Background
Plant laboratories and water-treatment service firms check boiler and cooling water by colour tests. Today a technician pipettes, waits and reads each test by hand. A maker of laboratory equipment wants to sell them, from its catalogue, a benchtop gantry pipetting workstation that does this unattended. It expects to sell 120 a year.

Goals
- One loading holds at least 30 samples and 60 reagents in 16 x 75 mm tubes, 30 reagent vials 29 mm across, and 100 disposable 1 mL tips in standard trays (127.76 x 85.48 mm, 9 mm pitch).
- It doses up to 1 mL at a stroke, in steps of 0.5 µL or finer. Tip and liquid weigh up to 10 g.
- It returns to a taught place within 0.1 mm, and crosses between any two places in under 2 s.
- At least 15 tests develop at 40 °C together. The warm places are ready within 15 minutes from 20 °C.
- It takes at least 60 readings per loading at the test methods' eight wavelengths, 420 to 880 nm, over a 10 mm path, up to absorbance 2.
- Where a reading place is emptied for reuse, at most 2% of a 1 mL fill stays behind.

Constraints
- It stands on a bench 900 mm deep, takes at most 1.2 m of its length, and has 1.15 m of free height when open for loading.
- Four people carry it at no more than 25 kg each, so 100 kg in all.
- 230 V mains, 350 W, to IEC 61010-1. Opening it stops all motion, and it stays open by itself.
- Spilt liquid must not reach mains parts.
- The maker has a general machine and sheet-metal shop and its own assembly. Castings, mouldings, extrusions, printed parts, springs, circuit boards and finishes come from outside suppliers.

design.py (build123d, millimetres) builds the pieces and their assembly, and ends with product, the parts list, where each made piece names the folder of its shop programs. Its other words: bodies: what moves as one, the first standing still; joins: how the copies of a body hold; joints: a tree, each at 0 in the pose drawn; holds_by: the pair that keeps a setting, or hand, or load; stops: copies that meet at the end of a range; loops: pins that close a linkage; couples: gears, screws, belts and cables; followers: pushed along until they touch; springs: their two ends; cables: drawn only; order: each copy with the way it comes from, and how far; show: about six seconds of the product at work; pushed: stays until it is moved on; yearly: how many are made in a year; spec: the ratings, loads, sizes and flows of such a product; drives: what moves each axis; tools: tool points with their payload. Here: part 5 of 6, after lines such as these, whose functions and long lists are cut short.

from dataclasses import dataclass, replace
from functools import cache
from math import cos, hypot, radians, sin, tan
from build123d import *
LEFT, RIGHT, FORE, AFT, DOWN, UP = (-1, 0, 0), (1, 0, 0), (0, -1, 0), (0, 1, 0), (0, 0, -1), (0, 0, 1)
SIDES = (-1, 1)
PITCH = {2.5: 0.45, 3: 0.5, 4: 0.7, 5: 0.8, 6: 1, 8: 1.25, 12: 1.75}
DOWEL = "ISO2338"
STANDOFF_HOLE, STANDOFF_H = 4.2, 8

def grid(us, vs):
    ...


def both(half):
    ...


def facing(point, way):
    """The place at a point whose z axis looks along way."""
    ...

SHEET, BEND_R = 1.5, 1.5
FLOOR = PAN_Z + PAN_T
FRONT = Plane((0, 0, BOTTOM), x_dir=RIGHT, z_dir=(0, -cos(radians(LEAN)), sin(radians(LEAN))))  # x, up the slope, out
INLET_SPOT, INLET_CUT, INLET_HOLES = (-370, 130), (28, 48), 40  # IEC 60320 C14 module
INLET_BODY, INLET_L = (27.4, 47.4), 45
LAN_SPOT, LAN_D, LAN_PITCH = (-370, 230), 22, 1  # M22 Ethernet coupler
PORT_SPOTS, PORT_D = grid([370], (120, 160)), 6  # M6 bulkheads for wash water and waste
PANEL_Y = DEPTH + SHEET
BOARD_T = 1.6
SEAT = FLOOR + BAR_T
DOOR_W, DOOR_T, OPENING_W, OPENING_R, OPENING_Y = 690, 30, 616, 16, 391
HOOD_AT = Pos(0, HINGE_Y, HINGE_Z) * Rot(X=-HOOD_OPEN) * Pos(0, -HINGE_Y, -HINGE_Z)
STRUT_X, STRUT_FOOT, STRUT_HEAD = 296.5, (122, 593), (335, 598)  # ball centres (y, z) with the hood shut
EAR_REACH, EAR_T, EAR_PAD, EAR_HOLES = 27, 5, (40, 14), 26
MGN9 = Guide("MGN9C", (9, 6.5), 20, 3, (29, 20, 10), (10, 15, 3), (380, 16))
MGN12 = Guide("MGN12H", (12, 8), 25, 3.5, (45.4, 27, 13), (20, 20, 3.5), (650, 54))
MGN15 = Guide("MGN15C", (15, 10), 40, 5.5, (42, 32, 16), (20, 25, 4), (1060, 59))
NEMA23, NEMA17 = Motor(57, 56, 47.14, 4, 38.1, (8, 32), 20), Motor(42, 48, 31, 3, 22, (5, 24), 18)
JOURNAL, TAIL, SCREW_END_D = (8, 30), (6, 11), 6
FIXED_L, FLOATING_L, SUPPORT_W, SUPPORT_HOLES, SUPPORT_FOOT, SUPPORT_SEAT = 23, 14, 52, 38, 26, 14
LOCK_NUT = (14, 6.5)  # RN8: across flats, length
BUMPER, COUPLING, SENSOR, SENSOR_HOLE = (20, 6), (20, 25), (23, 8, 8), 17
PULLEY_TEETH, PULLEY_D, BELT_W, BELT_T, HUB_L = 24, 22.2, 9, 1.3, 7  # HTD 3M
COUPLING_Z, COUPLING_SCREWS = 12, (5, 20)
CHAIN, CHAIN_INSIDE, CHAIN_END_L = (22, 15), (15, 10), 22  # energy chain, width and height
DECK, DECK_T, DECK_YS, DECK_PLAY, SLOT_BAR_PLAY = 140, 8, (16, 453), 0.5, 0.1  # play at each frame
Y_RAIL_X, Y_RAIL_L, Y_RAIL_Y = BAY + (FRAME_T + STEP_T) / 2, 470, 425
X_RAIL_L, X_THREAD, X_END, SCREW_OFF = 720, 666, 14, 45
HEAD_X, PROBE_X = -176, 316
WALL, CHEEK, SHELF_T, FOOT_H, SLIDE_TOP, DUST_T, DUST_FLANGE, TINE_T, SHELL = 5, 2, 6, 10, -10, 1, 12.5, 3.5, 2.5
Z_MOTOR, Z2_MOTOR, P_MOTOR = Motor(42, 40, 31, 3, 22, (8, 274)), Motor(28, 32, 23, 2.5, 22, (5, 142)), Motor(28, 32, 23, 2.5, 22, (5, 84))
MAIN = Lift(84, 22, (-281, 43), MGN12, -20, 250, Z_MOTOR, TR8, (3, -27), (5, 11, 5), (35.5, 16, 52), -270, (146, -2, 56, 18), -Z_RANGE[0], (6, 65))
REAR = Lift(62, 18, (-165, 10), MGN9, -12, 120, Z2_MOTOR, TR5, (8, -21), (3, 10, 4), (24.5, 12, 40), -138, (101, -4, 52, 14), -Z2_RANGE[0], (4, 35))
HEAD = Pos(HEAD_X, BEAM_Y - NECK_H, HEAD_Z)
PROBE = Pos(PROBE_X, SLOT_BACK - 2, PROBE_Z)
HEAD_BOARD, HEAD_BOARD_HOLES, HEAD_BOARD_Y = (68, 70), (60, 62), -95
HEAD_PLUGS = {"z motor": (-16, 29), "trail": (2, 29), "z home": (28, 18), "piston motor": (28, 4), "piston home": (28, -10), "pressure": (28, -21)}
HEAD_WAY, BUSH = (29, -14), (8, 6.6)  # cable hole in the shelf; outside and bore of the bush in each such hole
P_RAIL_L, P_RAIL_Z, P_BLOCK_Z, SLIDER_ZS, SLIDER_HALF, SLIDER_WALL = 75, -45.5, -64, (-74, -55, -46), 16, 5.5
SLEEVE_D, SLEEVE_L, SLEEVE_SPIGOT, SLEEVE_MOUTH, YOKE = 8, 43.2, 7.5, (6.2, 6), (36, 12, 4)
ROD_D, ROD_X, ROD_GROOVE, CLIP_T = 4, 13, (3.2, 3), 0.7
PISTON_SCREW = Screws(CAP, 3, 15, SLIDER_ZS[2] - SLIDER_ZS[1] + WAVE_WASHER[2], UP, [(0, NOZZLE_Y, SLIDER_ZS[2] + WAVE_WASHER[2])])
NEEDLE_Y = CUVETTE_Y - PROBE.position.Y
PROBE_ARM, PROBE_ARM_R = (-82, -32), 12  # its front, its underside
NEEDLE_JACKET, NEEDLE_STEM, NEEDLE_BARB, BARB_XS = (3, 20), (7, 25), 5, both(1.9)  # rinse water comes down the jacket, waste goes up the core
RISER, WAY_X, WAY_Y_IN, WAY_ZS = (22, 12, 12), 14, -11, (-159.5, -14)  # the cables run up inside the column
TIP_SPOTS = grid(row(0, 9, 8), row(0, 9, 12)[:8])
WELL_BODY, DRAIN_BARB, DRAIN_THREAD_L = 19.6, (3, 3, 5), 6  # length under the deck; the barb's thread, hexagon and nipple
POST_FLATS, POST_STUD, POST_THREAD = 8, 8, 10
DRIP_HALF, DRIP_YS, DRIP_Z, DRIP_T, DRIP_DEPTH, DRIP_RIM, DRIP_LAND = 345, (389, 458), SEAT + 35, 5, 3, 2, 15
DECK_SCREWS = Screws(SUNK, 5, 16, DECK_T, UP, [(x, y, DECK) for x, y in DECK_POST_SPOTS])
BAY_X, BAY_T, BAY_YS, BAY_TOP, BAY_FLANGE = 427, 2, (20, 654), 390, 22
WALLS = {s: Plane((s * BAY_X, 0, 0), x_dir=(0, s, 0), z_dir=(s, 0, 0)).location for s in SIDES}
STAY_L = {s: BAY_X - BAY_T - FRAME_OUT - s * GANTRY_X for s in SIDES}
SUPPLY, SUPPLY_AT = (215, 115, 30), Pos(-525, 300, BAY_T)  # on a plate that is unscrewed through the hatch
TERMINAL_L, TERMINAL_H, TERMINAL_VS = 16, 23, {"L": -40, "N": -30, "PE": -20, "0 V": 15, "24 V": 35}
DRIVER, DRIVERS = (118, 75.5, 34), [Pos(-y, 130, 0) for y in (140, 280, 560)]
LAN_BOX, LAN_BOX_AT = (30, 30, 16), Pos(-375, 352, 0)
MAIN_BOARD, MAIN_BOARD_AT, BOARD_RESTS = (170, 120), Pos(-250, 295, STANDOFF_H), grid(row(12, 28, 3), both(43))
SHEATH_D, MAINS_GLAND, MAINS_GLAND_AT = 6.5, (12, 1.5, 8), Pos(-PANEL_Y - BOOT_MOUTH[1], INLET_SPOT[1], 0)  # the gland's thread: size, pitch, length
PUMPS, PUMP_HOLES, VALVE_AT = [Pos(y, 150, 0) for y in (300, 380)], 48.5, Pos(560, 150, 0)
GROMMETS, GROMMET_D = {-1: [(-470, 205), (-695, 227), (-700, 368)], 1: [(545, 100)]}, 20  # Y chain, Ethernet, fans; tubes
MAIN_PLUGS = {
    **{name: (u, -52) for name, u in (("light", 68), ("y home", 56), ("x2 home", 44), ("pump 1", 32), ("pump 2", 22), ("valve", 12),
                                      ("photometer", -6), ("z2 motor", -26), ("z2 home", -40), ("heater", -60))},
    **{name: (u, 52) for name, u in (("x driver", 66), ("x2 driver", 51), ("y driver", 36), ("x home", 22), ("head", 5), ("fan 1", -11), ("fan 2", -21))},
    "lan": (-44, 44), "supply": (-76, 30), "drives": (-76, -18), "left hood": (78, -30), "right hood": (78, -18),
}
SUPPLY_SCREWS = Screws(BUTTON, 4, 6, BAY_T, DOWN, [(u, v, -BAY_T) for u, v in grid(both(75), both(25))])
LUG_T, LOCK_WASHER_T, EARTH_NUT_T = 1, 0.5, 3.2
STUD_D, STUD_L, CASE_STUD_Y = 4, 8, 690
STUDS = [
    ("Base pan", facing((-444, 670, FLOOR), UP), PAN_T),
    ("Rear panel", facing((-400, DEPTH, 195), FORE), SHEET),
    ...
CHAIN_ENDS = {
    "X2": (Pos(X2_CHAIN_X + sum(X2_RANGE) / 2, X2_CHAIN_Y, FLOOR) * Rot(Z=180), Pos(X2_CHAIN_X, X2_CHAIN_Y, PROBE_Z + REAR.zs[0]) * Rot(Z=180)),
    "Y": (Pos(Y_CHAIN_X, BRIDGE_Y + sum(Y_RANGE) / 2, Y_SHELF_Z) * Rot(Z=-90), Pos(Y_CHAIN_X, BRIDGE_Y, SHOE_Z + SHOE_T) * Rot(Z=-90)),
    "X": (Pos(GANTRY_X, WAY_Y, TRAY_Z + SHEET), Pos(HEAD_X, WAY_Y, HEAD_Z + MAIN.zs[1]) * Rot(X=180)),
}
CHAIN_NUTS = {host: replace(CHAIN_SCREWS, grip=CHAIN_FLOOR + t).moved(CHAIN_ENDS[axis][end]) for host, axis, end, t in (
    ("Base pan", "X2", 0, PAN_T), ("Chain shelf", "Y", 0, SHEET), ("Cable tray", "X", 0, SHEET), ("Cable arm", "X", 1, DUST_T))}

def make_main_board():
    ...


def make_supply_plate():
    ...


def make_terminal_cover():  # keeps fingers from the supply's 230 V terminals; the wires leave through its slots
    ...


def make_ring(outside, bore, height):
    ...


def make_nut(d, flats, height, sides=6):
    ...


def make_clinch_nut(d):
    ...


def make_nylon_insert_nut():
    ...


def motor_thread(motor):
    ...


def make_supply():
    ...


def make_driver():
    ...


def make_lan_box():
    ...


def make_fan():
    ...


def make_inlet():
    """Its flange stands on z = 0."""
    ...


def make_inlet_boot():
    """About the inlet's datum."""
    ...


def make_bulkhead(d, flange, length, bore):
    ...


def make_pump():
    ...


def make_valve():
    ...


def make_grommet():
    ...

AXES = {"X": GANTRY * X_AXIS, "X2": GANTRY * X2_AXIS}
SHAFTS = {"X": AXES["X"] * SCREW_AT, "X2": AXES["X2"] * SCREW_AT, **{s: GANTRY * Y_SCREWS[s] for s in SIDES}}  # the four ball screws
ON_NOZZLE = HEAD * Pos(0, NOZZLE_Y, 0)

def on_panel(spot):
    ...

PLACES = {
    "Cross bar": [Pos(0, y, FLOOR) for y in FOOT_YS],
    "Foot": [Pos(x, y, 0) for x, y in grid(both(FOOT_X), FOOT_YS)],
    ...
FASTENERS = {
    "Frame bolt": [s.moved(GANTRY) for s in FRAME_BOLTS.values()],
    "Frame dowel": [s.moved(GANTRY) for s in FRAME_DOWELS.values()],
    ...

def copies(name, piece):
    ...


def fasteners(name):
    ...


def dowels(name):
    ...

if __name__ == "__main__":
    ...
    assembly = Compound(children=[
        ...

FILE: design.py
        WALLS[-1] * MAINS_GLAND_AT * make_nut(MAINS_GLAND[0], 18, 6),  # Gland nut-1
        WALLS[-1] * SUPPLY_AT * make_supply(),  # Power supply-1
        WALLS[-1] * SUPPLY_AT * make_supply_plate(),  # Supply plate-1
        WALLS[-1] * SUPPLY_AT * make_terminal_cover(),  # Terminal cover-1
        WALLS[-1] * MAIN_BOARD_AT * make_main_board(),  # Main board-1
        WALLS[-1] * LAN_BOX_AT * make_lan_box(),  # Ethernet module-1
        *copies("Earth stud", make_ring(STUD_D, 0, STUD_L)),  # Earth stud
        *copies("Earth lug", make_ring(12, 4.3, LUG_T)),  # Earth lug
        *copies("Earth washer", make_ring(8, 4.3, LOCK_WASHER_T)),  # Earth washer
        *copies("Earth nut", make_nut(4, 7, EARTH_NUT_T)),  # Earth nut
        *copies("Driver nut", make_clinch_nut(3)),  # Driver nut
        *copies("Pump nut", make_clinch_nut(3)),  # Pump nut
        *copies("Inlet nut", make_clinch_nut(3)),  # Inlet nut
        *copies("Fan nut", make_nylon_insert_nut()),  # Fan nut
        *copies("Board standoff", make_ring(STANDOFF_HOLE, 3, STANDOFF_H + BAY_T)),  # Board standoff
        *copies("Board rest", make_ring(10, 0, STANDOFF_H - 0.1)),  # Board rest
        *copies("Servo driver", make_driver()),  # Servo driver
        *copies("Grommet", make_grommet()),  # Grommet
        *copies("Pump", make_pump()),  # Pump
        WALLS[1] * VALVE_AT * make_valve(),  # Valve-1
        *copies("Fan", make_fan()),  # Fan
        on_panel(INLET_SPOT) * make_inlet(),  # Mains inlet-1
        on_panel(INLET_SPOT) * make_inlet_boot(),  # Inlet boot-1
        on_panel(LAN_SPOT) * make_bulkhead(LAN_D, 29, 30, 14),  # Ethernet socket-1
        on_panel(LAN_SPOT) * Pos(0, 0, -SHEET - 4) * make_nut(LAN_D, 27, 4),  # Ethernet nut-1
        *copies("Fluid port", make_bulkhead(PORT_D, 12, 16, 1.6)),  # Fluid port
        *copies("Port nut", make_nut(PORT_D, 10, 3)),  # Port nut
        *dowels("Frame dowel"),  # Frame dowel
        *dowels("Leg dowel"),  # Leg dowel
        *dowels("Neck dowel"),  # Neck dowel
        *dowels("Rail pin"),  # Rail pin
        *dowels("Top stop pin"),  # Top stop pin
        *dowels("Z stop pin"),  # Z stop pin
        *dowels("Z2 stop pin"),  # Z2 stop pin
        *dowels("Piston stop pin"),  # Piston stop pin
        *fasteners("Frame bolt"),  # Frame bolt
        *fasteners("Deck screw"),  # Deck screw
        *fasteners("Drip tray screw"),  # Drip tray screw
        *fasteners("Slot bar screw"),  # Slot bar screw
        *fasteners("Liner screw"),  # Liner screw
        *fasteners("Tie screw"),  # Tie screw
        *fasteners("Bank screw"),  # Bank screw
        *fasteners("Post screw"),  # Post screw
        *fasteners("Y motor screw"),  # Y motor screw
        *fasteners("Rail screw"),  # Rail screw
        *fasteners("Support screw"),  # Support screw
        *fasteners("Ball nut screw"),  # Ball nut screw
        *fasteners("Y block screw"),  # Y block screw
        *fasteners("Housing screw"),  # Housing screw
        *fasteners("Leg screw"),  # Leg screw
        *fasteners("Beam screw"),  # Beam screw
        *fasteners("Cover screw"),  # Cover screw
        *fasteners("Tray screw"),  # Tray screw
        *fasteners("Chain screw"),  # Chain screw
        *fasteners("Chain shelf screw"),  # Chain shelf screw
        *fasteners("X block screw"),  # X block screw
        *fasteners("X motor screw"),  # X motor screw
        *fasteners("End plate screw"),  # End plate screw
        *fasteners("Coupling screw"),  # Coupling screw
        *fasteners("Pulley screw"),  # Pulley screw
        *fasteners("Sensor screw"),  # Sensor screw
        *fasteners("Flag screw"),  # Flag screw
        *fasteners("Home target"),  # Home target
        *fasteners("Neck screw"),  # Neck screw
        *fasteners("Fork screw"),  # Fork screw
        *fasteners("Riser screw"),  # Riser screw
        *fasteners("Photometer screw"),  # Photometer screw
        *fasteners("Small rail screw"),  # Small rail screw
        *fasteners("Small block screw"),  # Small block screw
        *fasteners("Shelf screw"),  # Shelf screw
        *fasteners("Lift foot screw"),  # Lift foot screw
        *fasteners("Dust plate screw"),  # Dust plate screw
        *fasteners("Tine screw"),  # Tine screw
        *fasteners("Cap screw"),  # Cap screw
        *fasteners("Z motor screw"),  # Z motor screw
        *fasteners("Z2 motor screw"),  # Z2 motor screw
        *fasteners("Piston motor screw"),  # Piston motor screw
        *fasteners("Z nut screw"),  # Z nut screw
        *fasteners("Small nut screw"),  # Small nut screw
        *fasteners("Seal screw"),  # Seal screw
        *fasteners("Shroud screw"),  # Shroud screw
        *fasteners("Arm screw"),  # Arm screw
        *fasteners("Head board screw"),  # Head board screw
        *fasteners("Bay screw"),  # Bay screw
        *fasteners("Stay screw"),  # Stay screw
        *fasteners("Inlet cover screw"),  # Inlet cover screw
        *fasteners("Lifting rail screw"),  # Lifting rail screw
        *fasteners("Corner screw"),  # Corner screw
        *fasteners("Supply screw"),  # Supply screw
        *fasteners("Supply plate screw"),  # Supply plate screw
        *fasteners("Terminal cover screw"),  # Terminal cover screw
        *fasteners("Driver screw"),  # Driver screw
        *fasteners("Main board screw"),  # Main board screw
        *fasteners("Earth screw"),  # Earth screw
        *fasteners("Pump screw"),  # Pump screw
        *fasteners("Valve screw"),  # Valve screw
        *fasteners("Side screw"),  # Side screw
        *fasteners("Hatch screw"),  # Hatch screw
        *fasteners("Panel screw"),  # Panel screw
        *fasteners("Fan screw"),  # Fan screw
        *fasteners("Inlet screw"),  # Inlet screw
        *fasteners("Light screw"),  # Light screw
        *fasteners("Surround screw"),  # Surround screw
        *fasteners("Handle screw"),  # Handle screw
        *fasteners("Hinge screw"),  # Hinge screw
        *fasteners("Leaf screw"),  # Leaf screw
        *fasteners("Ear screw"),  # Ear screw
    ])


# ---------------------------------------------------------------- the product
ALU, SHEET_ALU, STEEL, STAINLESS, ACETAL = "aluminium 6061-T6", "aluminium 5052-H32", "steel DC01", "stainless steel 304", "acetal (POM)"
PALE, GREY, WHITE, LINING = "#d3d5e0 paint", "#949db4 paint", "#e2e3ea paint", "#b4b5bf paint"
BLACK, NATURAL = "#18181a paint", "aluminium"


def made(material, finish, *names):
    return {name: {"folder": name.lower().replace(" ", "_"), "material": material, "finish": finish} for name in names}


def bought(what, finish, grams=None, **more):
    return {"bought": what, "finish": finish, **({"grams": grams} if grams else {}), **more}


def thread(d, place, depth, male=False, pitch=None):
    return {"male": male, "d": d, "pitch": pitch or PITCH[d], "from": tuple(place.position), "to": tuple((place * Pos(0, 0, -depth)).position)}


def guide_rail(guide, length):
    return bought(f"linear guide {guide.name}", "steel", round(guide.grams[0] * length / 1000), material="steel")


def guide_block(guide):
    spots = grid(both(guide.holes[0] / 2), both(guide.holes[1] / 2))
    return bought(f"linear guide {guide.name}", "steel", guide.grams[1], material="steel", threads=[thread(3, Pos(u, v, guide.block[2]), guide.holes[2]) for u, v in spots])


def stator(what, motor, grams):
    return bought(what, "black paint", grams, threads=[thread(motor.thread, Pos(u, v, 0), motor_thread(motor)) for u, v in motor.spots()])


def pulley(what, bore, grams):
    return bought(what, NATURAL, grams, material="aluminium", threads=[thread(3, facing((0, 9, HUB_L / 2), AFT), 9 - bore / 2)])


def ball_screw(grams):
    return bought(BALL_SCREW, "steel", grams, material="steel", threads=[thread(8, facing((1 - FIXED_L, 0, 0), RIGHT), JOURNAL[1] - FIXED_L + 1, True, 1)])


def hex_post(length):
    d = DECK_SCREWS.d
    return bought(f"hexagon spacer M{d} x {length:g}, male and female", "stainless steel", material="stainless steel 303",
                  threads=[thread(d, Pos(), POST_STUD, True), thread(d, Pos(0, 0, length), POST_THREAD)])


def every(*names):
    """The copies of these pieces; (name, k, ...) picks copies of a piece, or sets of a fastener, counted from 1."""
    found = []
    for name, *picks in ([n] if isinstance(n, str) else n for n in names):
        sizes = [len(s.points) for s in FASTENERS[name]] if name in FASTENERS else [1] * len(PLACES.get(name, [name]))
        for k in picks or range(1, len(sizes) + 1):
            found += [f"{name}-{sum(sizes[:k - 1]) + n + 1}" for n in range(sizes[k - 1])]
    return found


def put(way, travel, *names):
    return [{"put": every(*names), "from": tuple(way), "travel": travel}]


def by_way(names, *moves):
    return [{"put": names, "path": moves}]


def first(*names):
    return [{"put": every(*names)}]


def screw_in(name, *picks):
    sets = FASTENERS[name]
    return [step for k in picks or range(1, len(sets) + 1) for step in put(sets[k - 1].way, sets[k - 1].length + 10, (name, k))]


def unit(name, way, travel, steps):
    """Built aside, then put in as one."""
    return [{"group": name, "steps": steps}, {"put": ["@" + name], "from": tuple(way), "travel": travel}]


def pairs(how, names, hosts):
    """Joins each copy to the host at the same share of the list."""
    names, hosts = every(names), every(hosts)
    return [[name, hosts[k * len(hosts) // len(names)], how] for k, name in enumerate(names)]


def way_of(place, way=UP):
    return tuple((Location((0, 0, 0), place.orientation) * Pos(way)).position)


def screw_drive(k, screw, holder, shaft):
    """Ball screw k with its nut in the holder, and its supports."""
    near, far = way_of(shaft, LEFT), way_of(shaft, RIGHT)
    return [*first(holder), *put(near, 800, screw, ("Ball nut", k)), *screw_in("Ball nut screw", k),
            *put(near, 90, ("End bumper", 2 * k - 1)), *put(far, 40, ("End bumper", 2 * k)),
            *put(near, 90, ("Fixed support", k), ("Fixed race", k)), *put(near, 60, ("Lock nut", k)),
            *put(far, 40, ("Floating support", k), ("Floating race", k))]


def screw_axis(k, key):
    """Rail, sensor and drive of X (1) or X2 (2)."""
    out = way_of(AXES[key])
    drive = [*screw_drive(k, ("X ball screw", k), ("Carriage", k), SHAFTS[key]), *put(LEFT, 40, ("Coupling", k)), *screw_in("Coupling screw", 2 * k),
             *put(LEFT, 30, ("Home flag", k)), *screw_in("Flag screw", k), *screw_in("Neck dowel", k)]
    return [*screw_in("Rail pin", k), *put(out, 40, ("X rail", k)), *screw_in("Rail screw", k), *put(RIGHT, 800, ("X block", 2 * k - 1, 2 * k)),
            *put(out, 30, ("Home sensor", k)), *screw_in("Sensor screw", k),
            *unit(key + " drive", out, 80, drive), *screw_in("Support screw", k), *screw_in("X block screw", k)]


def motor_on(k, plate):
    return unit(plate + " with motor", LEFT, 60, [*first(plate), *put(LEFT, 50, ("X stator", k), ("X rotor", k)), *screw_in("X motor screw", k)])


def lift_steps(k, name, axis, runner, nut_screw):
    runs = [*first(f"{name} slide"), *put(DOWN, 30, f"{axis} nut"), *screw_in(*nut_screw), *screw_in("Home target", k)]
    foot = [*first(f"{name} foot"), *put(UP, 20, f"{axis} inner ring", f"{axis} outer ring"), *screw_in(f"{axis} stop pin")]
    shelf = [*first(f"{name} shelf"), *put(UP, 320, f"{axis} stator", f"{axis} screw"), *screw_in(f"{axis} motor screw"),
             *put(DOWN, 30, ("Home sensor", 3 + k)), *screw_in("Sensor screw", 3 + k), *screw_in("Top stop pin", k)]
    return [*first(f"{name} column"), *put(FORE, 40, f"{axis} rail"), *screw_in("Small rail screw", k), *put(UP, 120, runner),
            *unit(f"{name} slide with nut", FORE, 50, runs), *screw_in("Small block screw", k),
            *unit(f"{name} foot with bearing", FORE, 50, foot), *screw_in("Lift foot screw", k),
            *unit(f"{name} shelf with motor", UP, 340, shelf), *screw_in("Shelf screw", k),
            *put(FORE, 150, f"{name} dust plate"), *screw_in("Dust plate screw", 2 * k - 1, 2 * k)]


def chain_end(k):
    return [*put(way_of(PLACES["Chain end"][k - 1]), 30, ("Chain end", k)), *screw_in("Chain screw", k)]


def earth_point(*picks):
    """Toothed washer, ring terminal and nut on these studs."""
    return [step for k in picks for name in ("Earth washer", "Earth lug", "Earth nut") for step in put(way_of(PLACES["Earth stud"][k - 1]), 15, (name, k))]


def stud_in(*picks):
    return put(way_of(PLACES["Earth stud"][picks[0] - 1], DOWN), 15, ("Earth stud", *picks))


def spindle(name, on, place, way):
    return {"name": name, "type": "hinge", "on": on, "moves": name, "at": tuple(place.position), "axis": way}


def slide(name, on, moves, place, way, travel, **more):
    return {"name": name, "type": "slide", "on": on, "moves": moves, "at": tuple(place.position), "axis": tuple(way), "range": travel, **more}


def lead(follows, drive, mm, *between):
    return {"follows": follows, "drive": drive, "ratio": -360 / mm, "between": between, "unit": True}


HELD_TIP = every("Tip")[-1]
WALL_STUDS, MAIN_EARTH = [k for k, (host, _, _) in enumerate(STUDS, 1) if host == "Electrics wall"], len(STUDS) + 1
BALL_SCREW, STRUT = "ball screw 1220, C5", "gas strut 4/12, 120 N, stroke 140, damped both ways, with ball joints"
SERVO_23, SERVO_17 = "closed-loop stepper motor NEMA 23, 1.2 N m, 2.8 A, tapped flange, 1000-line encoder", "closed-loop stepper motor NEMA 17, 0.5 N m, 1.7 A, 1000-line encoder"
LEAD_17 = "stepper motor NEMA 17, 0.4 N m, 1.2 A, with lead screw Tr8x8 and anti-backlash nut"
LEAD_11, LEAD_11_SHORT = (f"stepper motor NEMA 11, 0.07 N m, 0.7 A, with lead screw Tr5x2x{m.shaft[1]} and anti-backlash nut" for m in (Z2_MOTOR, P_MOTOR))
EK8, EF8, FOOT = "fixed bearing support unit EK8", "floating bearing support unit EF8", "levelling foot 50, M12"
SLOPE_OUT, SLOPE_IN, SLOPE_UP = tuple(FRONT.z_dir), tuple(-FRONT.z_dir), tuple(FRONT.y_dir)
HOOD_OUT, HOOD_IN, HOOD_UP, HOOD_TOP, HOOD_BACK = (way_of(HOOD_AT, w) for w in (SLOPE_OUT, SLOPE_IN, SLOPE_UP, UP, AFT))

PIECES = {
    **made(STEEL, PALE, "Base pan", "Skin", "Left panel", "Right panel"),
    **made(SHEET_ALU, PALE, "Rear panel", "Hatch"),
    **made(STEEL, "zinc steel", "Home flag"),
    **made(SHEET_ALU, LINING, "Back liner"),
    **made(SHEET_ALU, WHITE, "Beam cover", "Head dust plate", "Probe dust plate"),
    **made(SHEET_ALU, NATURAL, "Cable tray", "Electrics wall", "Fluidics wall", "Chain shelf", "Supply plate"),
    **made("ABS", LINING, "Tube rack"),
    **made("ABS", "#8b8d99 plastic", "Reagent bank"),
    **made("ABS", "black plastic", "Drip tray", "Spout"),
    **made("ABS V0", "black plastic", "Terminal cover", "Inlet cover"),
    **made("foam", "#7f88a3 rubber", "Foam strip"),
    **made("ABS", GREY, "Apron", "Surround sill", "Surround head", "Surround left", "Surround right", "Hood sill", "Hood head", "Hood left", "Hood right"),
    **made("acrylic", "clear", "Pane"),
    **made("acrylic", "#10f020 plastic", "Light bar"),
    **made("PA12", WHITE, "Head cap", "Pipette shroud", "Probe cap", "Probe arm"),
    **made("PA12", PALE, "Corner cap"),
    **made(ALU, BLACK, "Handle", "Slot bar", "Photometer fork", "Left shoe", "Right shoe", "Left leg", "Right leg"),
    **made(ALU, WHITE, "Head column", "Probe column"),
    **made(ALU, GREY, "Hinge block", "Hinge leaf", "Strut ear", "Strut plate"),
    **made(ALU, LINING, "Deck", "Left frame", "Right frame", "Tip nest"),
    **made(ALU, "#8b8d99 paint", "Reaction bank"),
    **made("aluminium 6063-T6", "#66708a paint", "Beam"),
    **made("aluminium 6063-T6", NATURAL, "Lifting rail"),
    **made(ALU, NATURAL, "Cross bar", "Bed", "End plate", "Rear tie", "Left nut housing", "Right nut housing", "Carriage",
           "Head shelf", "Head foot", "Head slide", "Probe shelf", "Probe foot", "Probe slide", "Pipette frame", "Pipette base", "Piston slider"),
    **made(STAINLESS, "stainless steel", "Bin shell", "Bin side", "Cable arm", "Seal plate", "Ejector yoke", "Nozzle", "Ejector spring", "Needle spring"),
    **made("stainless steel 303", "stainless steel", "Cylinder", "Piston", "Ejector rod"),
    **made("stainless steel 303", "#5a4540 paint", "Ejector sleeve"),
    **made(ACETAL, "white plastic", "Bank post"),
    **made(ACETAL, "black plastic", "Wash well", "End block"),
    **made("TPE", "#cfcfd2 plastic", "Vial lid"),
    **made("FR4", "green plastic", "Main board", "Head board", "Photometer board", "Light board"),
    **{name: {"bought": sets[0].name, "finish": "steel" if sets[0].kind == DOWEL else "zinc steel"} for name, sets in FASTENERS.items()},
    "Piston screw": bought("shoulder screw 4 x 10, M3", "stainless steel", material="stainless steel 303",
                           threads=[thread(PISTON_SCREW.d, Pos(0, 0, -PISTON_SCREW.grip), PISTON_SCREW.length - PISTON_SCREW.grip, True)]),
    "Wave washer": bought("wave washer 4.2 x 8, 1.5 high when free, 20 N at 1", "stainless steel", material="stainless spring steel 301"),
    "Deck post": hex_post(DECK - DECK_T - SEAT),
    "Drip tray post": hex_post(DRIP_Z - SEAT),
    "Left stay": hex_post(STAY_L[-1]),
    "Right stay": hex_post(STAY_L[1]),
    "Chain end": bought("end bracket of an energy chain 15 x 10", "black plastic", material="PA6"),
    "Foot": bought(FOOT, "chrome", 190, material="stainless steel", threads=[thread(12, Pos(0, 0, SEAT + 3), SEAT - 23, True)]),
    "Foot pad": bought(FOOT, "black rubber", 9, material="rubber"),
    "Foot nut": {"bought": "ISO4035 M12"},
    "Lock nut": bought("bearing lock nut RN8, M8x1, with set screw", "blackened steel", material="steel", threads=[thread(JOURNAL[0], Pos(0, 0, LOCK_NUT[1]), LOCK_NUT[1], False, 1)]),
    "Needle clip": {"bought": "DIN6799 6"},
    "Mains gland": {"bought": "GLAND M12"},
    "Gland nut": {"bought": "ISO4035 M12x1.5"},
    **{f"{name} nut": {"bought": "CLINCH M4"} for name in ("Pan", "Case", "Left hatch", "Right hatch")},
    **{f"{name} nut": {"bought": "CLINCH M3"} for name in ("Driver", "Pump", "Inlet", "Inlet cover", "Chain")},
    **{f"{name} nut": {"bought": "ISO10511 M4"} for name in ("Fan", "Corner")},
    "Y motor washer": bought("heavy washer DIN 7349 4.3 x 12 x 1.6", "zinc steel", material="steel"),
    "Board standoff": {"bought": "STANDOFF M3x10"},
    "Hinge pin": bought("hinge pin 5 x 40, knurled at one end", "stainless steel", material="stainless steel 303"),
    "Hood dowel": {"bought": "ISO2338 8x40"},
    "Hood magnet": {"bought": "MAGNET 8x3"},
    "Hood buffer": {"bought": "FOOT 10x1"},
    "Board rest": bought("self-adhesive nylon board support 10 x 8", "white plastic", material="PA6"),
    "Rod clip": {"bought": "DIN6799 3.2"},
    "Piston seal": {"bought": "ORING 6.5x1.5", "material": "rubber FKM"},
    "Tip seal": {"bought": "ORING 4x1", "material": "rubber FKM"},
    "Pressure sensor": bought("gauge pressure sensor 10 kPa either way, 5 V, amplified", "black plastic", 1),
    "Z inner ring": {"bought": "BEARING 685"},
    "Z outer ring": {"bought": "BEARING 685"},
    "Z2 inner ring": {"bought": "BEARING 623"},
    "Z2 outer ring": {"bought": "BEARING 623"},
    "Lamp": bought("8-chip LED 420, 480, 510, 540, 620, 660, 810 and 880 nm with monitor diode, 20 mA, TO-5", "steel", 1),
    "Photodiode": bought("silicon PIN photodiode, 380 to 1100 nm, 3 mm case", "black plastic"),
    "Hood switch": bought("reed switch 6 x 25, 24 V 0.5 A", "black plastic"),

    "Ball stud": bought(STRUT, "chrome", 2, material="steel", threads=[thread(4, Pos(0, 0, STRUT_X + EAR_T - OPENING_W / 2), EAR_T - 1, True)]),
    "Strut tube": bought(STRUT, "white paint", 45, material="steel"),
    "Strut rod": bought(STRUT, "white paint", 22, material="steel"),
    "Y rail": guide_rail(MGN15, Y_RAIL_L),
    "X rail": guide_rail(MGN15, X_RAIL_L),
    "Z rail": guide_rail(MGN12, MAIN.rail_l),
    "Z2 rail": guide_rail(MGN9, REAR.rail_l),
    "Piston rail": guide_rail(MGN9, P_RAIL_L),
    "Y block": guide_block(MGN15),
    "X block": guide_block(MGN15),
    "Z block": guide_block(MGN12),
    "Small block": guide_block(MGN9),
    "Y ball screw": ball_screw(350),
    "X ball screw": ball_screw(580),
    "Ball nut": bought(BALL_SCREW, "steel", 140, material="steel"),
    "Fixed support": bought(EK8, "blackened steel", 170, material="steel"),
    "Fixed race": bought(EK8, "steel", 11, material="steel"),
    "Floating support": bought(EF8, "blackened steel", 105, material="steel"),
    "Floating race": bought(EF8, "steel", 6, material="steel"),
    "End bumper": bought("urethane stop washer 13 x 20 x 6", "black rubber", material="rubber"),
    "Y stator": stator(SERVO_23, NEMA23, 720),
    "Y rotor": bought(SERVO_23, "steel", 200, material="steel"),
    "X stator": stator(SERVO_17, NEMA17, 330),
    "X rotor": bought(SERVO_17, "steel", 85, material="steel"),
    "Z stator": stator(LEAD_17, Z_MOTOR, 220),
    "Z screw": bought(LEAD_17, "steel", 160, material="steel"),
    "Z nut": bought(LEAD_17, "black plastic", material="acetal"),
    "Z2 stator": stator(LEAD_11, Z2_MOTOR, 90),
    "Z2 screw": bought(LEAD_11, "steel", 40, material="steel"),
    "Z2 nut": bought(LEAD_11, "black plastic", material="acetal"),
    "Piston stator": stator(LEAD_11_SHORT, P_MOTOR, 90),
    "Piston lead screw": bought(LEAD_11_SHORT, "steel", 32, material="steel"),
    "Piston nut": bought(LEAD_11_SHORT, "black plastic", material="acetal"),
    "Coupling": bought("beam coupling 20 x 25, bores 5 and 6", NATURAL, 18, material="aluminium", threads=[thread(3, facing((0, COUPLING[0] / 2, z), AFT), 7) for z in COUPLING_SCREWS]),
    "Motor pulley": pulley("twin timing pulley HTD 3M, 24 teeth, bore 8", NEMA23.shaft[0], 24),
    "Screw pulley": pulley("timing pulley HTD 3M, 24 teeth, bore 6", SCREW_END_D, 15),
    "Y belt": bought("timing belt HTD 873-3M-9", "black rubber", material="rubber"),
    "Home sensor": bought("inductive sensor 8 x 8 x 23, top sensing, 2.5 mm on steel, 24 V NPN", "black plastic", 3),
    "Piston sensor": bought("inductive sensor 8 x 8 x 23, end sensing, 2.5 mm on steel, 24 V NPN", "black plastic", 3),
    "Head board spacer": bought("nylon spacer 3.2 x 6 x 5", "white plastic", material="PA6"),
    "Photometer spacer": bought("nylon spacer 2.7 x 5 x 3", "white plastic", material="PA6"),
    "Needle": bought("coaxial wash needle 2 x 46 in a 3 mm jacket, notched mouth, with 7 mm sliding stem and two hose barbs", "stainless steel", material="stainless steel 316"),
    "Drain barb": bought("hose barb M3 x 6 for 3 mm tube", "stainless steel", material="stainless steel 316", threads=[thread(DRAIN_BARB[0], Pos(), DRAIN_THREAD_L, True)]),
    "Heater": bought("silicone heating pad 24 V 100 W with thermistor, thermostat and thermal fuse", "#b5482a rubber", 140, material="silicone"),
    "Cup": bought("reaction cup 29 x 66", "#e3e3e8 plastic", material="PP"),
    "Vial": bought("reagent vial 29 x 41", "#e3e3e8 plastic", material="PP"),
    "Sample tube": bought("test tube 16 x 75", "#e6e6ec plastic", material="PP"),
    "Reagent tube": bought("reagent tube 16 x 75 with push-on cap", "#e6e6ec plastic", material="PP"),
    "Tube cap": bought("reagent tube 16 x 75 with push-on cap", "#e04400 plastic", material="PP"),
    "Tip tray": bought("tip tray, 96 places, SBS footprint", "#a9b400 plastic", material="PP"),
    "Tip": bought("pipette tip 1000 uL", "#f0f0f0 plastic", material="PP"),
    "Cuvette strip": bought("cuvette strip, 17 cells, 10 mm path", "#6f7076 plastic", material="acrylic"),
    "Power supply": bought("enclosed power supply 230 V to 24 V 350 W", NATURAL, 760, threads=[thread(4, p, 6) for p in SUPPLY_SCREWS.at(BAY_T)]),
    "Servo driver": bought("closed-loop stepper driver 24 V 5 A", "black paint", 280),
    "Ethernet module": bought("serial to Ethernet module 5 V 1 W", "black plastic", 25),
    "Earth stud": {"bought": "STUD M4x8"},
    "Earth lug": bought("tinned ring terminal M4", "steel", material="copper"),
    "Grommet": bought("rubber grommet 20", "black rubber", material="rubber"),
    "Pump": bought("peristaltic pump 24 V 5 W, 100 mL/min", "white plastic", 110),
    "Valve": bought("3-way PTFE solenoid valve 24 V 2 W", "white plastic", 60),
    "Fan": bought("fan 80 x 25, 24 V 2 W", "black plastic", 75),
    "Mains inlet": bought("IEC C14 inlet with switch, 4 A fuse and filter, 250 V 6 A", "black plastic", 90),
    "Inlet boot": bought("insulating boot for the inlet's tabs", "black rubber", material="rubber"),
    "Ethernet socket": bought("RJ45 panel coupler M22", "black plastic", 20, threads=[thread(LAN_D, Pos(), 12, True, LAN_PITCH)]),
    "Ethernet nut": bought("ring nut M22x1", "black plastic", material="PA6", threads=[thread(LAN_D, Pos(0, 0, 4), 4, False, LAN_PITCH)]),
    "Fluid port": bought("bulkhead union M6 for 3 mm tube", "stainless steel", material="stainless steel 316", threads=[thread(PORT_D, Pos(), 10, True)]),
    "Port nut": {"bought": "ISO4035 M6"},
    "Earth nut": {"bought": "ISO4032 M4"},
    "Earth washer": bought("toothed lock washer DIN 6797 A4.3", "zinc steel", material="steel"),
    **{f"{name} bush": bought(f"rubber sleeve grommet 8 x {wall}", "black rubber", material="rubber") for name, wall in (("Shelf", SHELF_T), ("Foot", FOOT_H), ("Column", WALL))},
}
PIECES["Ejector rod"]["threads"] = [thread(3, Pos(0, 0, -1), 3, True)]
PIECES["Ejector yoke"]["threads"] = [thread(3, Pos(x, 0, YOKE[2]), YOKE[2]) for x in both(ROD_X)]

BODIES = {
    "frame": [],
    "hood": every("Hood sill", "Hood head", "Hood left", "Hood right", "Pane", "Hood magnet", "Hood dowel", "Hood buffer", ("Handle", 2), ("Handle screw", 2),
                  "Hinge leaf", "Leaf screw", "Strut plate", ("Ear screw", 3, 4), ("Ball stud", 3, 4)),
    **{f"{side} strut {part}": every((f"Strut {part}", k)) for k, side in ((1, "left"), (2, "right")) for part in ("tube", "rod")},
    "y motor": every("Y rotor", "Motor pulley", ("Pulley screw", 3)),
    **{f"{side} y screw": every(("Y ball screw", k), ("Screw pulley", k), ("Pulley screw", k), *((n, k + 2) for n in ("Fixed race", "Floating race", "Lock nut")))
       for k, side in ((1, "left"), (2, "right"))},
    **{f"{axis} screw": every(("Coupling screw", 2 * k - 1, 2 * k), *((n, k) for n in ("X ball screw", "X rotor", "Coupling", "Fixed race", "Floating race", "Lock nut")))
       for k, axis in ((1, "x"), (2, "x2"))},
    "bridge": every("Y block", ("Ball nut", 3, 4), ("Ball nut screw", 3, 4), "Left nut housing", "Right nut housing", "Left shoe", "Right shoe", "Left leg", "Right leg",
                    "Beam", "Beam cover", "Cable tray", "Y block screw", "Housing screw", "Leg screw", "Beam screw", "Cover screw", "Tray screw", ("End bumper", 1, 2),
                    ("Home flag", 3), ("Flag screw", 3), "Leg dowel", ("Rail pin", 1), ("Chain end", 4, 5), ("Chain screw", 4, 5), ("Chain nut", 5, 6),
                    *((n, 1) for n in ("X rail", "Rail screw", "Fixed support", "Floating support", "Support screw", "X stator", "X motor screw", "Home sensor", "Sensor screw"))),
    "head": every(("X block", 1, 2), "Neck screw", "Head column", "Head shelf", "Head foot", "Head dust plate", "Head cap", "Cable arm", "Arm screw", "Head board",
                  "Head board spacer", "Head board screw", "Z rail", "Z stator", "Z motor screw", "Z outer ring", "Shelf bush", ("Home sensor", 4), ("Sensor screw", 4),
                  ("Dust plate screw", 1, 2), ("Cap screw", 1, 2), ("Neck dowel", 1), ("Top stop pin", 1), "Z stop pin", ("Chain end", 6), ("Chain screw", 6), ("Chain nut", 7, 8),
                  *((n, 1) for n in ("Carriage", "X block screw", "Ball nut", "Ball nut screw", "Home flag", "Flag screw", "Small rail screw", "Shelf screw", "Lift foot screw"))),
    "z screw": every("Z screw", "Z inner ring"),
    "pipette": every("Z block", "Head slide", "Z nut", "Z nut screw", ("Small block screw", 1), ("Tine screw", 1, 2), "Pipette frame", "Pipette base", ("Shelf screw", 3),
                     "Piston rail", ("Small rail screw", 3), "Piston stator", "Piston motor screw", "Cylinder", "Piston seal", "Seal plate", "Seal screw", "Nozzle",
                     "Ejector spring", "Pipette shroud", "Shroud screw", "Piston sensor", ("Sensor screw", 6), ("Home target", 1), "Tip seal", "Pressure sensor", "Piston stop pin"),
    "piston screw": every("Piston lead screw"),
    "piston": every(("Small block", 2), ("Small block screw", 3), "Piston slider", "Piston nut", ("Small nut screw", 2), "Piston", "Piston screw", "Wave washer"),
    "ejector": every("Ejector yoke", "Ejector sleeve", "Ejector rod", "Rod clip"),
    "tip": [HELD_TIP],
    "rear head": every(("X block", 3, 4), "Photometer fork", "Fork screw", "Photometer board", "Photometer spacer", "Photometer screw", "Lamp", "Photodiode", "Riser screw",
                       "Probe column", "Probe shelf", "Probe foot", "Probe dust plate", "Probe cap", "Z2 rail", "Z2 stator", "Z2 motor screw", "Z2 outer ring",
                       "Foot bush", "Column bush", ("Home sensor", 5), ("Sensor screw", 5), ("Dust plate screw", 3, 4), ("Cap screw", 3, 4), "Z2 stop pin",
                       *((n, 2) for n in ("Neck dowel", "Top stop pin", "Chain end", "Chain screw")),
                       *((n, 2) for n in ("Carriage", "X block screw", "Ball nut", "Ball nut screw", "Home flag", "Flag screw", "Small rail screw", "Shelf screw", "Lift foot screw"))),
    "z2 screw": every("Z2 screw", "Z2 inner ring"),
    "probe": every(("Small block", 1), ("Small block screw", 2), "Probe slide", "Z2 nut", ("Small nut screw", 1), ("Tine screw", 3, 4), "Probe arm", "Needle spring", ("Home target", 2)),
    "needle": every("Needle", "Needle clip"),
}

JOINS = [
    *pairs("press", "Pan nut", "Base pan"), *pairs("press", ("Case nut", 1, 2), "Left panel"), *pairs("press", ("Case nut", 3, 4), "Right panel"),
    *pairs("press", ("Case nut", 5, 6, 7), "Skin"), *pairs("press", "Board standoff", "Electrics wall"), *pairs("glue", "Corner cap", "Base pan"),
    *pairs("press", "Left hatch nut", "Left panel"), *pairs("press", "Right hatch nut", "Right panel"), *pairs("press", "Driver nut", "Electrics wall"),
    *pairs("press", "Pump nut", "Fluidics wall"), *pairs("press", "Inlet nut", "Rear panel"), *pairs("glue", "Board rest", "Electrics wall"),
    *([f"Earth stud-{k}", every(host)[0], "press"] for k, (host, _, _) in enumerate(STUDS, 1)), *pairs("press", "Inlet cover nut", "Electrics wall"),
    *([f"Chain nut-{2 * k + n}", f"{host}-1", "press"] for k, host in enumerate((*CHAIN_NUTS, "Chain shelf")) for n in (1, 2)),
    *([pin, f"Cross bar-{k % 2 + 1}", "press"] for k, pin in enumerate(every("Frame dowel"))), *pairs("press", "Neck dowel", "Carriage"),
    *pairs("press", "Leg dowel", "Left shoe"), *pairs("press", ("Rail pin", 1), "Beam"), *pairs("press", ("Rail pin", 2), "Bed"), *pairs("press", "Piston stop pin", "Pipette frame"),
    # TIG corner seams, dressed flush
    *pairs("weld", "Left panel", "Skin"), *pairs("weld", "Right panel", "Skin"), *pairs("weld", "Bin side", "Bin shell"),
    # solvent cement on the ABS frames, elastic adhesive under the pane; the foam strip is self-adhesive
    *([f"{door} {bar}-1", f"{door} {side}-1", "glue"] for door in ("Surround", "Hood") for bar in ("sill", "head") for side in ("left", "right")),
    *([sheet, f"{door} {piece}-1", "glue"] for sheet, door in (("Pane-1", "Hood"), ("Foam strip-1", "Surround")) for piece in ("sill", "head", "left", "right")),
    *pairs("glue", ("Hood dowel", 1, 2), "Hood sill"), *pairs("glue", ("Hood dowel", 3, 4), "Hood head"),
    *pairs("glue", "Hood magnet", "Hood sill"), *pairs("glue", "Hood buffer", "Hood sill"), *pairs("glue", "Hood switch", "Surround sill"),
    *pairs("glue", "Light bar", "Skin"), *pairs("glue", "Heater", "Reaction bank"), *pairs("press", "Hinge pin", "Hinge block"),
    *pairs("glue", "Lamp", "Photometer fork"), *pairs("glue", "Photodiode", "Photometer fork"),
    *pairs("glue", "Spout", "Drip tray"), *pairs("glue", "Pressure sensor", "Cylinder"), *pairs("press", "Inlet boot", "Mains inlet"),
    # the floating races are push fits behind their circlips, and the two small inner rings push fits on the lead screws' journals
    *pairs("press", ("Floating race", 1, 2), "X ball screw"), *pairs("press", ("Floating race", 3, 4), "Y ball screw"),
    *pairs("press", "Z inner ring", "Z screw"), *pairs("press", "Z2 inner ring", "Z2 screw"),
    *pairs("glue", ("End bumper", 1, 3, 5, 7), "Fixed support"), *pairs("glue", ("End bumper", 2, 4, 6, 8), "Floating support"),
    # retaining compound, which also seals the nozzle
    *pairs("glue", "Z outer ring", "Head foot"), *pairs("glue", "Z2 outer ring", "Probe foot"), *pairs("glue", "Nozzle", "Cylinder"), *pairs("glue", "Ejector sleeve", "Ejector yoke"),
    *pairs("glue", "Cylinder", "Pipette base"),
    *pairs("glue", ("Top stop pin", 1), "Head shelf"), *pairs("glue", ("Top stop pin", 2), "Probe shelf"), *pairs("glue", "Z stop pin", "Head foot"), *pairs("glue", "Z2 stop pin", "Probe foot"),
    *pairs("snap", "Rod clip", "Ejector rod"), *pairs("snap", "Needle clip", "Needle"),
    *pairs("snap", ("Grommet", 1, 2, 3), "Electrics wall"), *pairs("snap", ("Grommet", 4), "Fluidics wall"), *pairs("press", "Tube cap", "Reagent tube"),
    *pairs("press", "Shelf bush", "Head shelf"), *pairs("press", "Foot bush", "Probe foot"), *pairs("press", "Column bush", "Probe column"),
    *pairs("rests", "Tube rack", "Deck"), *pairs("rests", "Tip nest", "Deck"), *pairs("rests", "Tip tray", "Tip nest"), *pairs("rests", "Bin shell", "Base pan"),
    *pairs("rests", "Cuvette strip", "Deck"), *pairs("rests", "Wash well", "Deck"), *pairs("rests", "End block", "Deck"),
    *pairs("rests", "Cup", "Reaction bank"), *pairs("rests", "Vial", "Reagent bank"),
    *pairs("press", "Vial lid", "Vial"), *pairs("rests", "Sample tube", ("Tube rack", 1)), *pairs("rests", "Reagent tube", ("Tube rack", 2, 3)),
    *pairs("rests", ("Tip", *range(1, 2 * len(TIP_SPOTS) + 1)), "Tip tray"),
]

PIPETTE_STEPS = [
    *first("Pipette frame"), *screw_in("Piston stop pin"), *put(FORE, 30, "Piston rail"), *screw_in("Small rail screw", 3), *put(UP, 90, ("Small block", 2)),
    *put(FORE, 30, "Piston sensor"), *screw_in("Sensor screw", 6),
    *unit("slider", FORE, 90, [*first("Piston slider"), *put(UP, 30, "Piston nut"), *screw_in("Small nut screw", 2),
                               *put(DOWN, 30, "Piston"), *put(UP, 20, "Wave washer"), *screw_in("Piston screw")]),
    *screw_in("Small block screw", 3),
    *unit("pump end", DOWN, 120, [
        *first("Pipette base"), *put(DOWN, 110, "Piston stator", "Piston lead screw"), *screw_in("Piston motor screw"),
        *unit("cylinder with nozzle", UP, 130, [*first("Cylinder"), *put(DOWN, 20, "Nozzle"), *put(UP, 10, "Piston seal")]), *put(UP, 20, "Seal plate"), *screw_in("Seal screw"),
        *put(UP, 40, "Ejector spring"),
        *unit("ejector", DOWN, 140, [*first("Ejector yoke"), *put(DOWN, 20, "Ejector sleeve"), *put(UP, 20, "Ejector rod")]), *put(FORE, 20, "Rod clip"),
        *put(DOWN, 15, "Tip seal"), *put(FORE, 20, "Pressure sensor")]),
    *screw_in("Shelf screw", 3),
]

# Screws on moving bodies, set screws and the ejector's rods go in with medium threadlocker. The pan lies on trestles until its feet are on.
# The operator loads the labware through the open hood; here it goes in before the bridge and the case
ORDER = [
    *first("Base pan"), *put(RIGHT, 20, ("Pan nut", 1, 2, 3)), *put(LEFT, 20, ("Pan nut", 4, 5, 6)), *put(FORE, 20, ("Pan nut", 7, 8, 9)),
    *put(UP, 80, "Corner cap"), *screw_in("Corner screw"), *put(UP, 20, "Corner nut"),
    *stud_in(1), *earth_point(1), *put(DOWN, 20, ("Chain nut", 1, 2)), *chain_end(1), *put(UP, 80, "Bank post"), *screw_in("Post screw"),
    *put(UP, 80, "Cross bar"), *screw_in("Frame dowel"), *put(DOWN, 20, "Lifting rail"), *screw_in("Lifting rail screw"),
    *unit("rear axis", UP, 120, [*first("Bed"), *screw_axis(2, "X2"), *motor_on(2, "End plate"), *screw_in("End plate screw"), *screw_in("Coupling screw", 3)]),
    *put(UP, 120, "Left frame", "Right frame"), *screw_in("Frame bolt"),
    *(step for k in range(1, 5) for step in unit(f"foot {k}", DOWN, 40, [*first(("Foot", k), ("Foot pad", k)), *put(UP, 40, ("Foot nut", k))])),
    *unit("warm bank", UP, 260, [*first("Reaction bank"), *put(DOWN, 20, "Heater")]), *put(UP, 260, "Reagent bank"), *screw_in("Bank screw"),
    *put(UP, 260, "Deck post", "Drip tray post"), *unit("drip tray with spout", UP, 280, [*first("Drip tray"), *put(DOWN, 20, "Spout")]), *screw_in("Drip tray screw"),
    *unit("photometer", UP, 220, [*first("Photometer fork"), *put(FORE, 20, "Lamp"), {"put": ["Photodiode-1"], "path": [(0, 8.6, 0), (0, 0, 30)]},
                                  *put(FORE, 20, "Photometer spacer"), *put(FORE, 20, "Photometer board"), *screw_in("Photometer screw")]), *screw_in("Fork screw"),
    *put(UP, 180, "Deck"), *screw_in("Deck screw"),
    {"group": "drained well", "steps": [*first("Wash well"), *put(RIGHT, 20, "Drain barb")]}, *by_way(["@drained well"], (-10, 0, 0), (0, 0, 250)),
    *(step for name in every("End block", "Cuvette strip") for step in by_way([name], (0, 0, 250))),
    *unit("rear head", UP, 220, [
        *lift_steps(2, "Probe", "Z2", ("Small block", 1), ("Small nut screw", 1)),
        *put(UP, 12, "Foot bush"), *put(AFT, 20, "Column bush"),
        *unit("arm with needle", FORE, 90, [*first("Probe arm"), *put(DOWN, 20, "Needle spring"), *put(DOWN, 40, "Needle"), *put(FORE, 20, "Needle clip")]), *screw_in("Tine screw", 3, 4),
        *put(UP, 70, "Probe cap"), *screw_in("Cap screw", 3, 4)]), *screw_in("Riser screw"),
    *chain_end(2), *put(UP, 220, "Slot bar"), *screw_in("Slot bar screw"), *put(AFT, 260, "Back liner"), *screw_in("Liner screw"),
    # the left rail is pressed against its edge and screwed down; the right one is then clocked parallel to it within 0.02, with a dial gauge on a left block
    *put(UP, 40, ("Y rail", 1)), *screw_in("Rail screw", 3), *put(UP, 40, ("Y rail", 2)), *screw_in("Rail screw", 4),
    *put(AFT, 360, "Y block"), *put(LEFT, 30, ("Home sensor", 3)), *screw_in("Sensor screw", 3),
    *(step for k, s, side in ((1, -1, "Left"), (2, 1, "Right")) for step in [
        *unit(f"{side} Y drive", (s, 0, 0), 150, [
            *screw_drive(k + 2, ("Y ball screw", k), f"{side} nut housing", SHAFTS[s]),
            *([*put(FORE, 30, ("Home flag", 3)), *screw_in("Flag screw", 3)] if s < 0 else [])]),
        *screw_in("Support screw", k + 2), *put(UP, 120, f"{side} shoe"), *screw_in("Y block screw", k), *screw_in("Housing screw", k)]),
    *screw_in("Leg dowel"), *chain_end(4),
    *unit("Y motor", AFT, 160, [*first("Rear tie"), *put(FORE, 50, "Y stator", "Y rotor"), *put(AFT, 20, "Y motor washer"), *screw_in("Y motor screw")]), *screw_in("Tie screw"),
    # the endless belts are laid slack on the loose pulleys, which then go onto their three shafts together; lowering the motor tensions them
    *unit("pulleys with belts", AFT, 50, [*first("Motor pulley", "Screw pulley"), {"put": every("Y belt"), "in_place": "wound"}]), *screw_in("Pulley screw"),
    {"group": "electrics", "steps": [
        *first("Electrics wall"), *put(RIGHT, 20, "Board standoff", "Driver nut"), *stud_in(*WALL_STUDS), *put(LEFT, 20, ("Grommet", 1, 2, 3), "Board rest", "Inlet cover nut"),
        *put(RIGHT, 20, "Mains gland"), *put(LEFT, 20, "Gland nut"), *put(RIGHT, 40, "Inlet cover"), *screw_in("Inlet cover screw"),
        *unit("shelf of the Y chain", RIGHT, 40, [*first("Chain shelf"), *put(DOWN, 30, ("Chain nut", 3, 4)), *put(RIGHT, 30, ("Chain nut", 9, 10)), *chain_end(3)]),
        *screw_in("Chain shelf screw"),
        *unit("supply on its plate", LEFT, 50, [*first("Supply plate"), *put(LEFT, 40, "Power supply"), *screw_in("Supply screw")]), *screw_in("Supply plate screw"),
        *put(LEFT, 50, "Terminal cover", "Servo driver", "Main board", "Ethernet module"),
        *screw_in("Terminal cover screw"), *screw_in("Driver screw"), *screw_in("Main board screw"),
        *put(RIGHT, 20, ("Earth washer", MAIN_EARTH)), *screw_in("Earth screw"),
        *(step for name, k in (("washer", 1), ("nut", 0), ("lug", 0), ("washer", 2), ("nut", 1)) for step in put(LEFT, 20, (f"Earth {name}", MAIN_EARTH + k))),
        *earth_point(*WALL_STUDS)]},
    {"group": "fluidics", "steps": [*first("Fluidics wall"), *put(LEFT, 20, "Pump nut"), *put(RIGHT, 70, "Pump", "Valve", ("Grommet", 4)), *screw_in("Pump screw"), *screw_in("Valve screw")]},
    *(step for k, s, side, bay in ((1, -1, "Left", "@electrics"), (2, 1, "Right", "@fluidics")) for step in [
        *put((s, 0, 0), 20, f"{side} stay"), *by_way([bay], (0, 0, 46), (s * 190, 0, 0)), *screw_in("Stay screw", k), *screw_in("Bay screw", k)]),
    *put(UP, 320, "Cup", "Vial"), *put(UP, 300, "Vial lid"), *put(UP, 320, "Tube rack", "Tip nest"),
    *unit("bin", UP, 360, [*first("Bin shell"), *put(LEFT, 20, ("Bin side", 1)), *put(RIGHT, 20, ("Bin side", 2))]),
    *put(UP, 320, "Sample tube", "Reagent tube"), *put(UP, 300, "Tube cap"), *put(UP, 300, "Tip tray"), {"put": every("Tip")[:-1], "from": UP, "travel": 340},
    # the bridge goes onto the left shoe's dowels; the right leg's screws are tightened last, once it has been run from end to end
    *unit("bridge", UP, 150, [
        *first("Beam"), *screw_axis(1, "X"), *motor_on(1, "Left leg"), *put(RIGHT, 40, "Right leg"), *screw_in("Beam screw"), *screw_in("Coupling screw", 1),
        *put(FORE, 140, "Beam cover"), *screw_in("Cover screw")]), *screw_in("Leg screw"),
    *unit("head", FORE, 340, [
        *lift_steps(1, "Head", "Z", "Z block", ("Z nut screw",)), *put(UP, 20, "Cable arm", "Shelf bush"), *screw_in("Arm screw"), *put(UP, 20, ("Chain nut", 7, 8)),
        *unit("pipette", FORE, 120, PIPETTE_STEPS), *screw_in("Tine screw", 1, 2)]), *screw_in("Neck screw"),
    *put(DOWN, 30, ("Chain end", 6)), *by_way(every(("Chain screw", 6)), (0, 0, -30), (0, 320, 0)),
    *unit("tray of the X chain", AFT, 60, [*first("Cable tray"), *put(DOWN, 20, ("Chain nut", 5, 6)), *chain_end(5)]), *screw_in("Tray screw"),
    *put(FORE, 140, "Pipette shroud"), *screw_in("Shroud screw"),
    *put(UP, 70, "Head board spacer"), *put(UP, 70, "Head board"), *screw_in("Head board screw"), *put(UP, 70, "Head cap"), *screw_in("Cap screw", 1, 2),
    *unit("case", UP, 600, [
        *first("Skin"), *put(LEFT, 80, "Left panel"), *put(RIGHT, 80, "Right panel"), *put(FORE, 20, "Case nut"),
        *put(RIGHT, 20, "Left hatch nut"), *put(LEFT, 20, "Right hatch nut"), *stud_in(3), *stud_in(4), *earth_point(3, 4),
        *put(SLOPE_OUT, 50, "Apron"), *screw_in("Surround screw", 1),
        *unit("sill", SLOPE_OUT, 50, [*first("Surround sill"), *put(SLOPE_OUT, 30, ("Handle", 1)), *screw_in("Handle screw", 1)]), *screw_in("Surround screw", 2),
        *put(UP, 50, "Surround head"), *screw_in("Surround screw", 3), *put(LEFT, 60, "Surround left"), *put(RIGHT, 60, "Surround right"), *screw_in("Surround screw", 4, 5, 6, 7),
        *put(Vector(SLOPE_OUT) + Vector(UP), 40, "Foam strip"),
        *put(SLOPE_IN, 40, "Hood switch"), *unit("light", SLOPE_IN, 30, [*first("Light bar"), *put(SLOPE_IN, 20, "Light board"), *screw_in("Light screw")]),
        *put(UP, 30, "Hinge block"), *screw_in("Hinge screw"), *put(RIGHT, 30, ("Strut ear", 1)), *put(LEFT, 30, ("Strut ear", 2)), *screw_in("Ear screw", 1, 2)]),
    *screw_in("Side screw"),
    *unit("rear panel", AFT, 80, [
        *first("Rear panel"), *put(FORE, 20, "Inlet nut"), *stud_in(2), *earth_point(2), *put(FORE, 40, "Fan"), *screw_in("Fan screw"), *put(FORE, 20, "Fan nut"),
        *put(AFT, 60, "Mains inlet", "Ethernet socket", "Fluid port"), *screw_in("Inlet screw"), *put(FORE, 40, "Ethernet nut", "Port nut", "Inlet boot")]),
    *screw_in("Panel screw"),
    *(step for k, s in enumerate(SIDES, 1) for step in unit(f"hatch {k}", (s, 0, 0), 40, [*first(("Hatch", k)), *stud_in(4 + k), *earth_point(4 + k)])), *screw_in("Hatch screw"),
    *unit("hood", UP, 60, [
        *first("Hood sill"), *put(HOOD_UP, 40, ("Hood dowel", 1, 2)), *put(HOOD_UP, 60, "Hood left", "Hood right"), *put(HOOD_BACK, 40, ("Hood dowel", 3, 4)), *put(HOOD_BACK, 60, "Hood head"),
        *put(Vector(HOOD_OUT) + Vector(HOOD_TOP), 40, "Pane"), *put(HOOD_OUT, 30, ("Handle", 2)), *screw_in("Handle screw", 2), *put(HOOD_IN, 20, "Hood magnet", "Hood buffer"),
        *put(-Vector(HOOD_TOP), 30, "Hinge leaf"), *screw_in("Leaf screw"), *put(RIGHT, 30, ("Strut plate", 1)), *put(LEFT, 30, ("Strut plate", 2)), *screw_in("Ear screw", 3, 4)]),
    *put(LEFT, 60, "Hinge pin"),
    *(step for k, way in ((1, RIGHT), (2, LEFT)) for step in put(way, 40, ("Strut tube", k), ("Strut rod", k), ("Ball stud", k, k + 2))),
    *by_way([HELD_TIP], (0, 0, -15), (0, -320, 0)),
]

# ---------------------------------------------------------------- cables and tubes
def run(body, d, *corners, place=Pos()):
    """A cable's points along straight stretches, with bends of three diameters' radius."""
    spots = [(place * Pos(c)).position for c in corners]
    ways = [(b - a).normalized() for a, b in zip(spots, spots[1:])]
    points = [(spots[0], ways[0])]
    for spot, before, after in zip(spots[1:], ways, ways[1:]):
        reach = 3.1 * d * tan(radians(before.get_angle(after)) / 2)
        points += [(spot - before * reach, before), (spot + after * reach, after)] if reach > 0.5 else []
    return [[body, [round(v, 2) for v in spot], [round(v, 4) for v in way]] for spot, way in (*points, (spots[-1], ways[-1]))]


def cable(d, *stretches, finish="black rubber"):
    """Each stretch is a body, its corners and, if they are local, its place; between two bodies the cable hangs in a loop."""
    return {"d": d, "finish": finish, "through": [p for body, corners, *place in stretches for p in run(body, d, *corners, place=(*place, Pos())[0])]}


def fixed(d, *corners, finish="black rubber"):
    return cable(d, ("frame", corners), finish=finish)


def plug(name, out=44, height=0):
    """Out of a socket of the main board, to so far off the wall."""
    x, y, z = (WALLS[-1] * MAIN_BOARD_AT * Pos(*MAIN_PLUGS[name], BOARD_T + height)).position
    return [(x, y, z), (-BAY_X - out, y, z)]


def to_floor(name, lane, out=44):
    """From a socket down the bay to the floor, in the given lane."""
    (x, y, z), low = plug(name, out)[1], DRIVER_TOP + 15
    return [*plug(name, out), *([(x, y, z - 22), (x, lane, low)] if abs(lane - y) > 1 else []), (x, lane, LOW)]


def to_driver(start, y, z):
    return [(start[0], start[1], z), (start[0], y, z), (DRIVER_X, y, z), (DRIVER_X, y, DRIVER_TOP)]


def mouths(axis, u=0):
    """Where a strand, so far off the middle, passes from a chain's fixed and moving end into its links."""
    return [tuple((end * Pos(CHAIN_END_L / 2, u, CHAIN[1] / 2)).position) for end in CHAIN_ENDS[axis]]


def chain(axis, *bodies):
    ways = [way_of(end, way) for end, way in zip(CHAIN_ENDS[axis], (RIGHT, LEFT))]
    return {"d": CHAIN[1], "finish": "black plastic", "through": [list(point) for point in zip(bodies, mouths(axis), ways)]}


def y_chain(k, before, after):
    """Strand k through the grommet and the chain that follows the bridge."""
    (start, end), y, z = mouths("Y", Y_LANES[k]), 5 * (k - 1) - GROMMETS[-1][0][0], GROMMETS[-1][0][1]
    x = start[0]
    return ("frame", [*before(y, z), (x, y, z), (x, y, start[2]), start]), ("bridge", [end, *after(x, end[2])])


def x2_chain(k, before, after):
    """Strand k from the floor through the chain that follows the rear head."""
    start, end = mouths("X2", X2_LANES[k])
    return ("frame", [*before(*start[1:]), start]), ("rear head", [end, (PROBE_X + 34.5, *end[1:]), *(tuple((PROBE * Pos(c)).position) for c in after)])


def round_chain(name, k):
    """From a socket along the floor behind the X2 chain, and back into its fixed end."""
    lane, x = 558 + 5 * k, 70 + 5 * k
    return lambda y, z: [*to_floor(name, lane), (x, lane, LOW), (x, y, z)]


def from_grommet(x, y, z):
    """A tube from the right bay, under the frame to the X2 chain."""
    return lambda lane, low: [(x, y, z), (x, y, low), (340, y, low), (280, lane, low)]


def up_column(name, top):
    """In at the foot of the rear column, and up through its bushes."""
    x, w = WAY_X + STRANDS[name][0], STRANDS[name][1]
    return [(x, 10, WAY_ZS[0] + w), (x, WAY_Y_IN - w, WAY_ZS[0] + w), (x, WAY_Y_IN - w, top)]


def over_column(name, y, top):
    """Out again at its head, and up behind it under the cap."""
    x, z = WAY_X + STRANDS[name][0], WAY_ZS[1] - STRANDS[name][1]
    return [*up_column(name, z), (x, y, z), (x, y, top)]


def to_needle(k, name, x, bay, floor):
    barb = PROBE_ARM[1] + NEEDLE_STEM[1] + NEEDLE_BARB
    return cable(3, *x2_chain(k, lambda y, z: [*bay, *floor(y, z)], [*over_column(name, 12, 44), (x, -50, 44), (x, -62, 44)]),
                 ("needle", [(x, NEEDLE_Y, barb + 4), (x, NEEDLE_Y, barb)], PROBE), finish=TUBING)


def mains(tab, lie, corners, colour):
    """A core from its tab on the inlet, through the boot and inside the sheath, and on by these corners."""
    x, y, z = INLET_SPOT[0], SHEATH[0][1], INLET_SPOT[1] + tab
    core = fixed(2.5, (x, PANEL_Y - INLET_L, z), (x, y, z), (x - 8, y, z), finish=colour)
    return {**core, "through": [*core["through"], *run("frame", SHEATH_D, *SHEATH, place=Pos(*lie, lie[0])), *run("frame", 2.5, *corners)]}


def terminal(name, y):
    """From this far back through the cover's slot to a terminal of the supply."""
    x, end, z = (WALLS[-1] * SUPPLY_AT * Pos(TERMINAL_L - SUPPLY[0] / 2, TERMINAL_VS[name], TERMINAL_H)).position
    return [(x, y, z), (x, end, z)]


def head_plug(name, z):
    u, v = HEAD_PLUGS[name]
    return [(u, HEAD_BOARD_Y + v, SHELF_T + 5 + BOARD_T), (u, HEAD_BOARD_Y + v, z)]


def z_loop(name, z, off, y, end):
    """From the head board down through the shelf's bush, round the loop behind the slide, and under the right tine."""
    hole = [middle + u for middle, u in zip(HEAD_WAY, off)]
    return (("head", [*head_plug(name, z), (*hole, z), (*hole, -8), (16, y, -30), (16, y, -150)], HEAD),
            ("pipette", [(37, y, -150), (37, y, y - 58), *end(y - 58)], HEAD))


def lug(k, *off):
    """The point so far off the middle of an earth lug's outer face."""
    return tuple((PLACES["Earth lug"][k - 1] * Pos(0, 0, LUG_T)).position + off)


def earth_lead(*corners):
    return fixed(2.5, *corners, finish=EARTHING)


def over(x, y):
    return {"x": x - HEAD_X, "y": y - ON_NOZZLE.position.Y}


LOW, DRIVER_X, DRIVER_TOP = FLOOR + 4, -BAY_X - 17, DRIVERS[0].position.Y + DRIVER[1] / 2
STRANDS = {"waste": (-1.5, -1), "rinse": (1.5, -1), "motor": (0, 1.9), "home": (2.2, 1.3)}  # across a bush
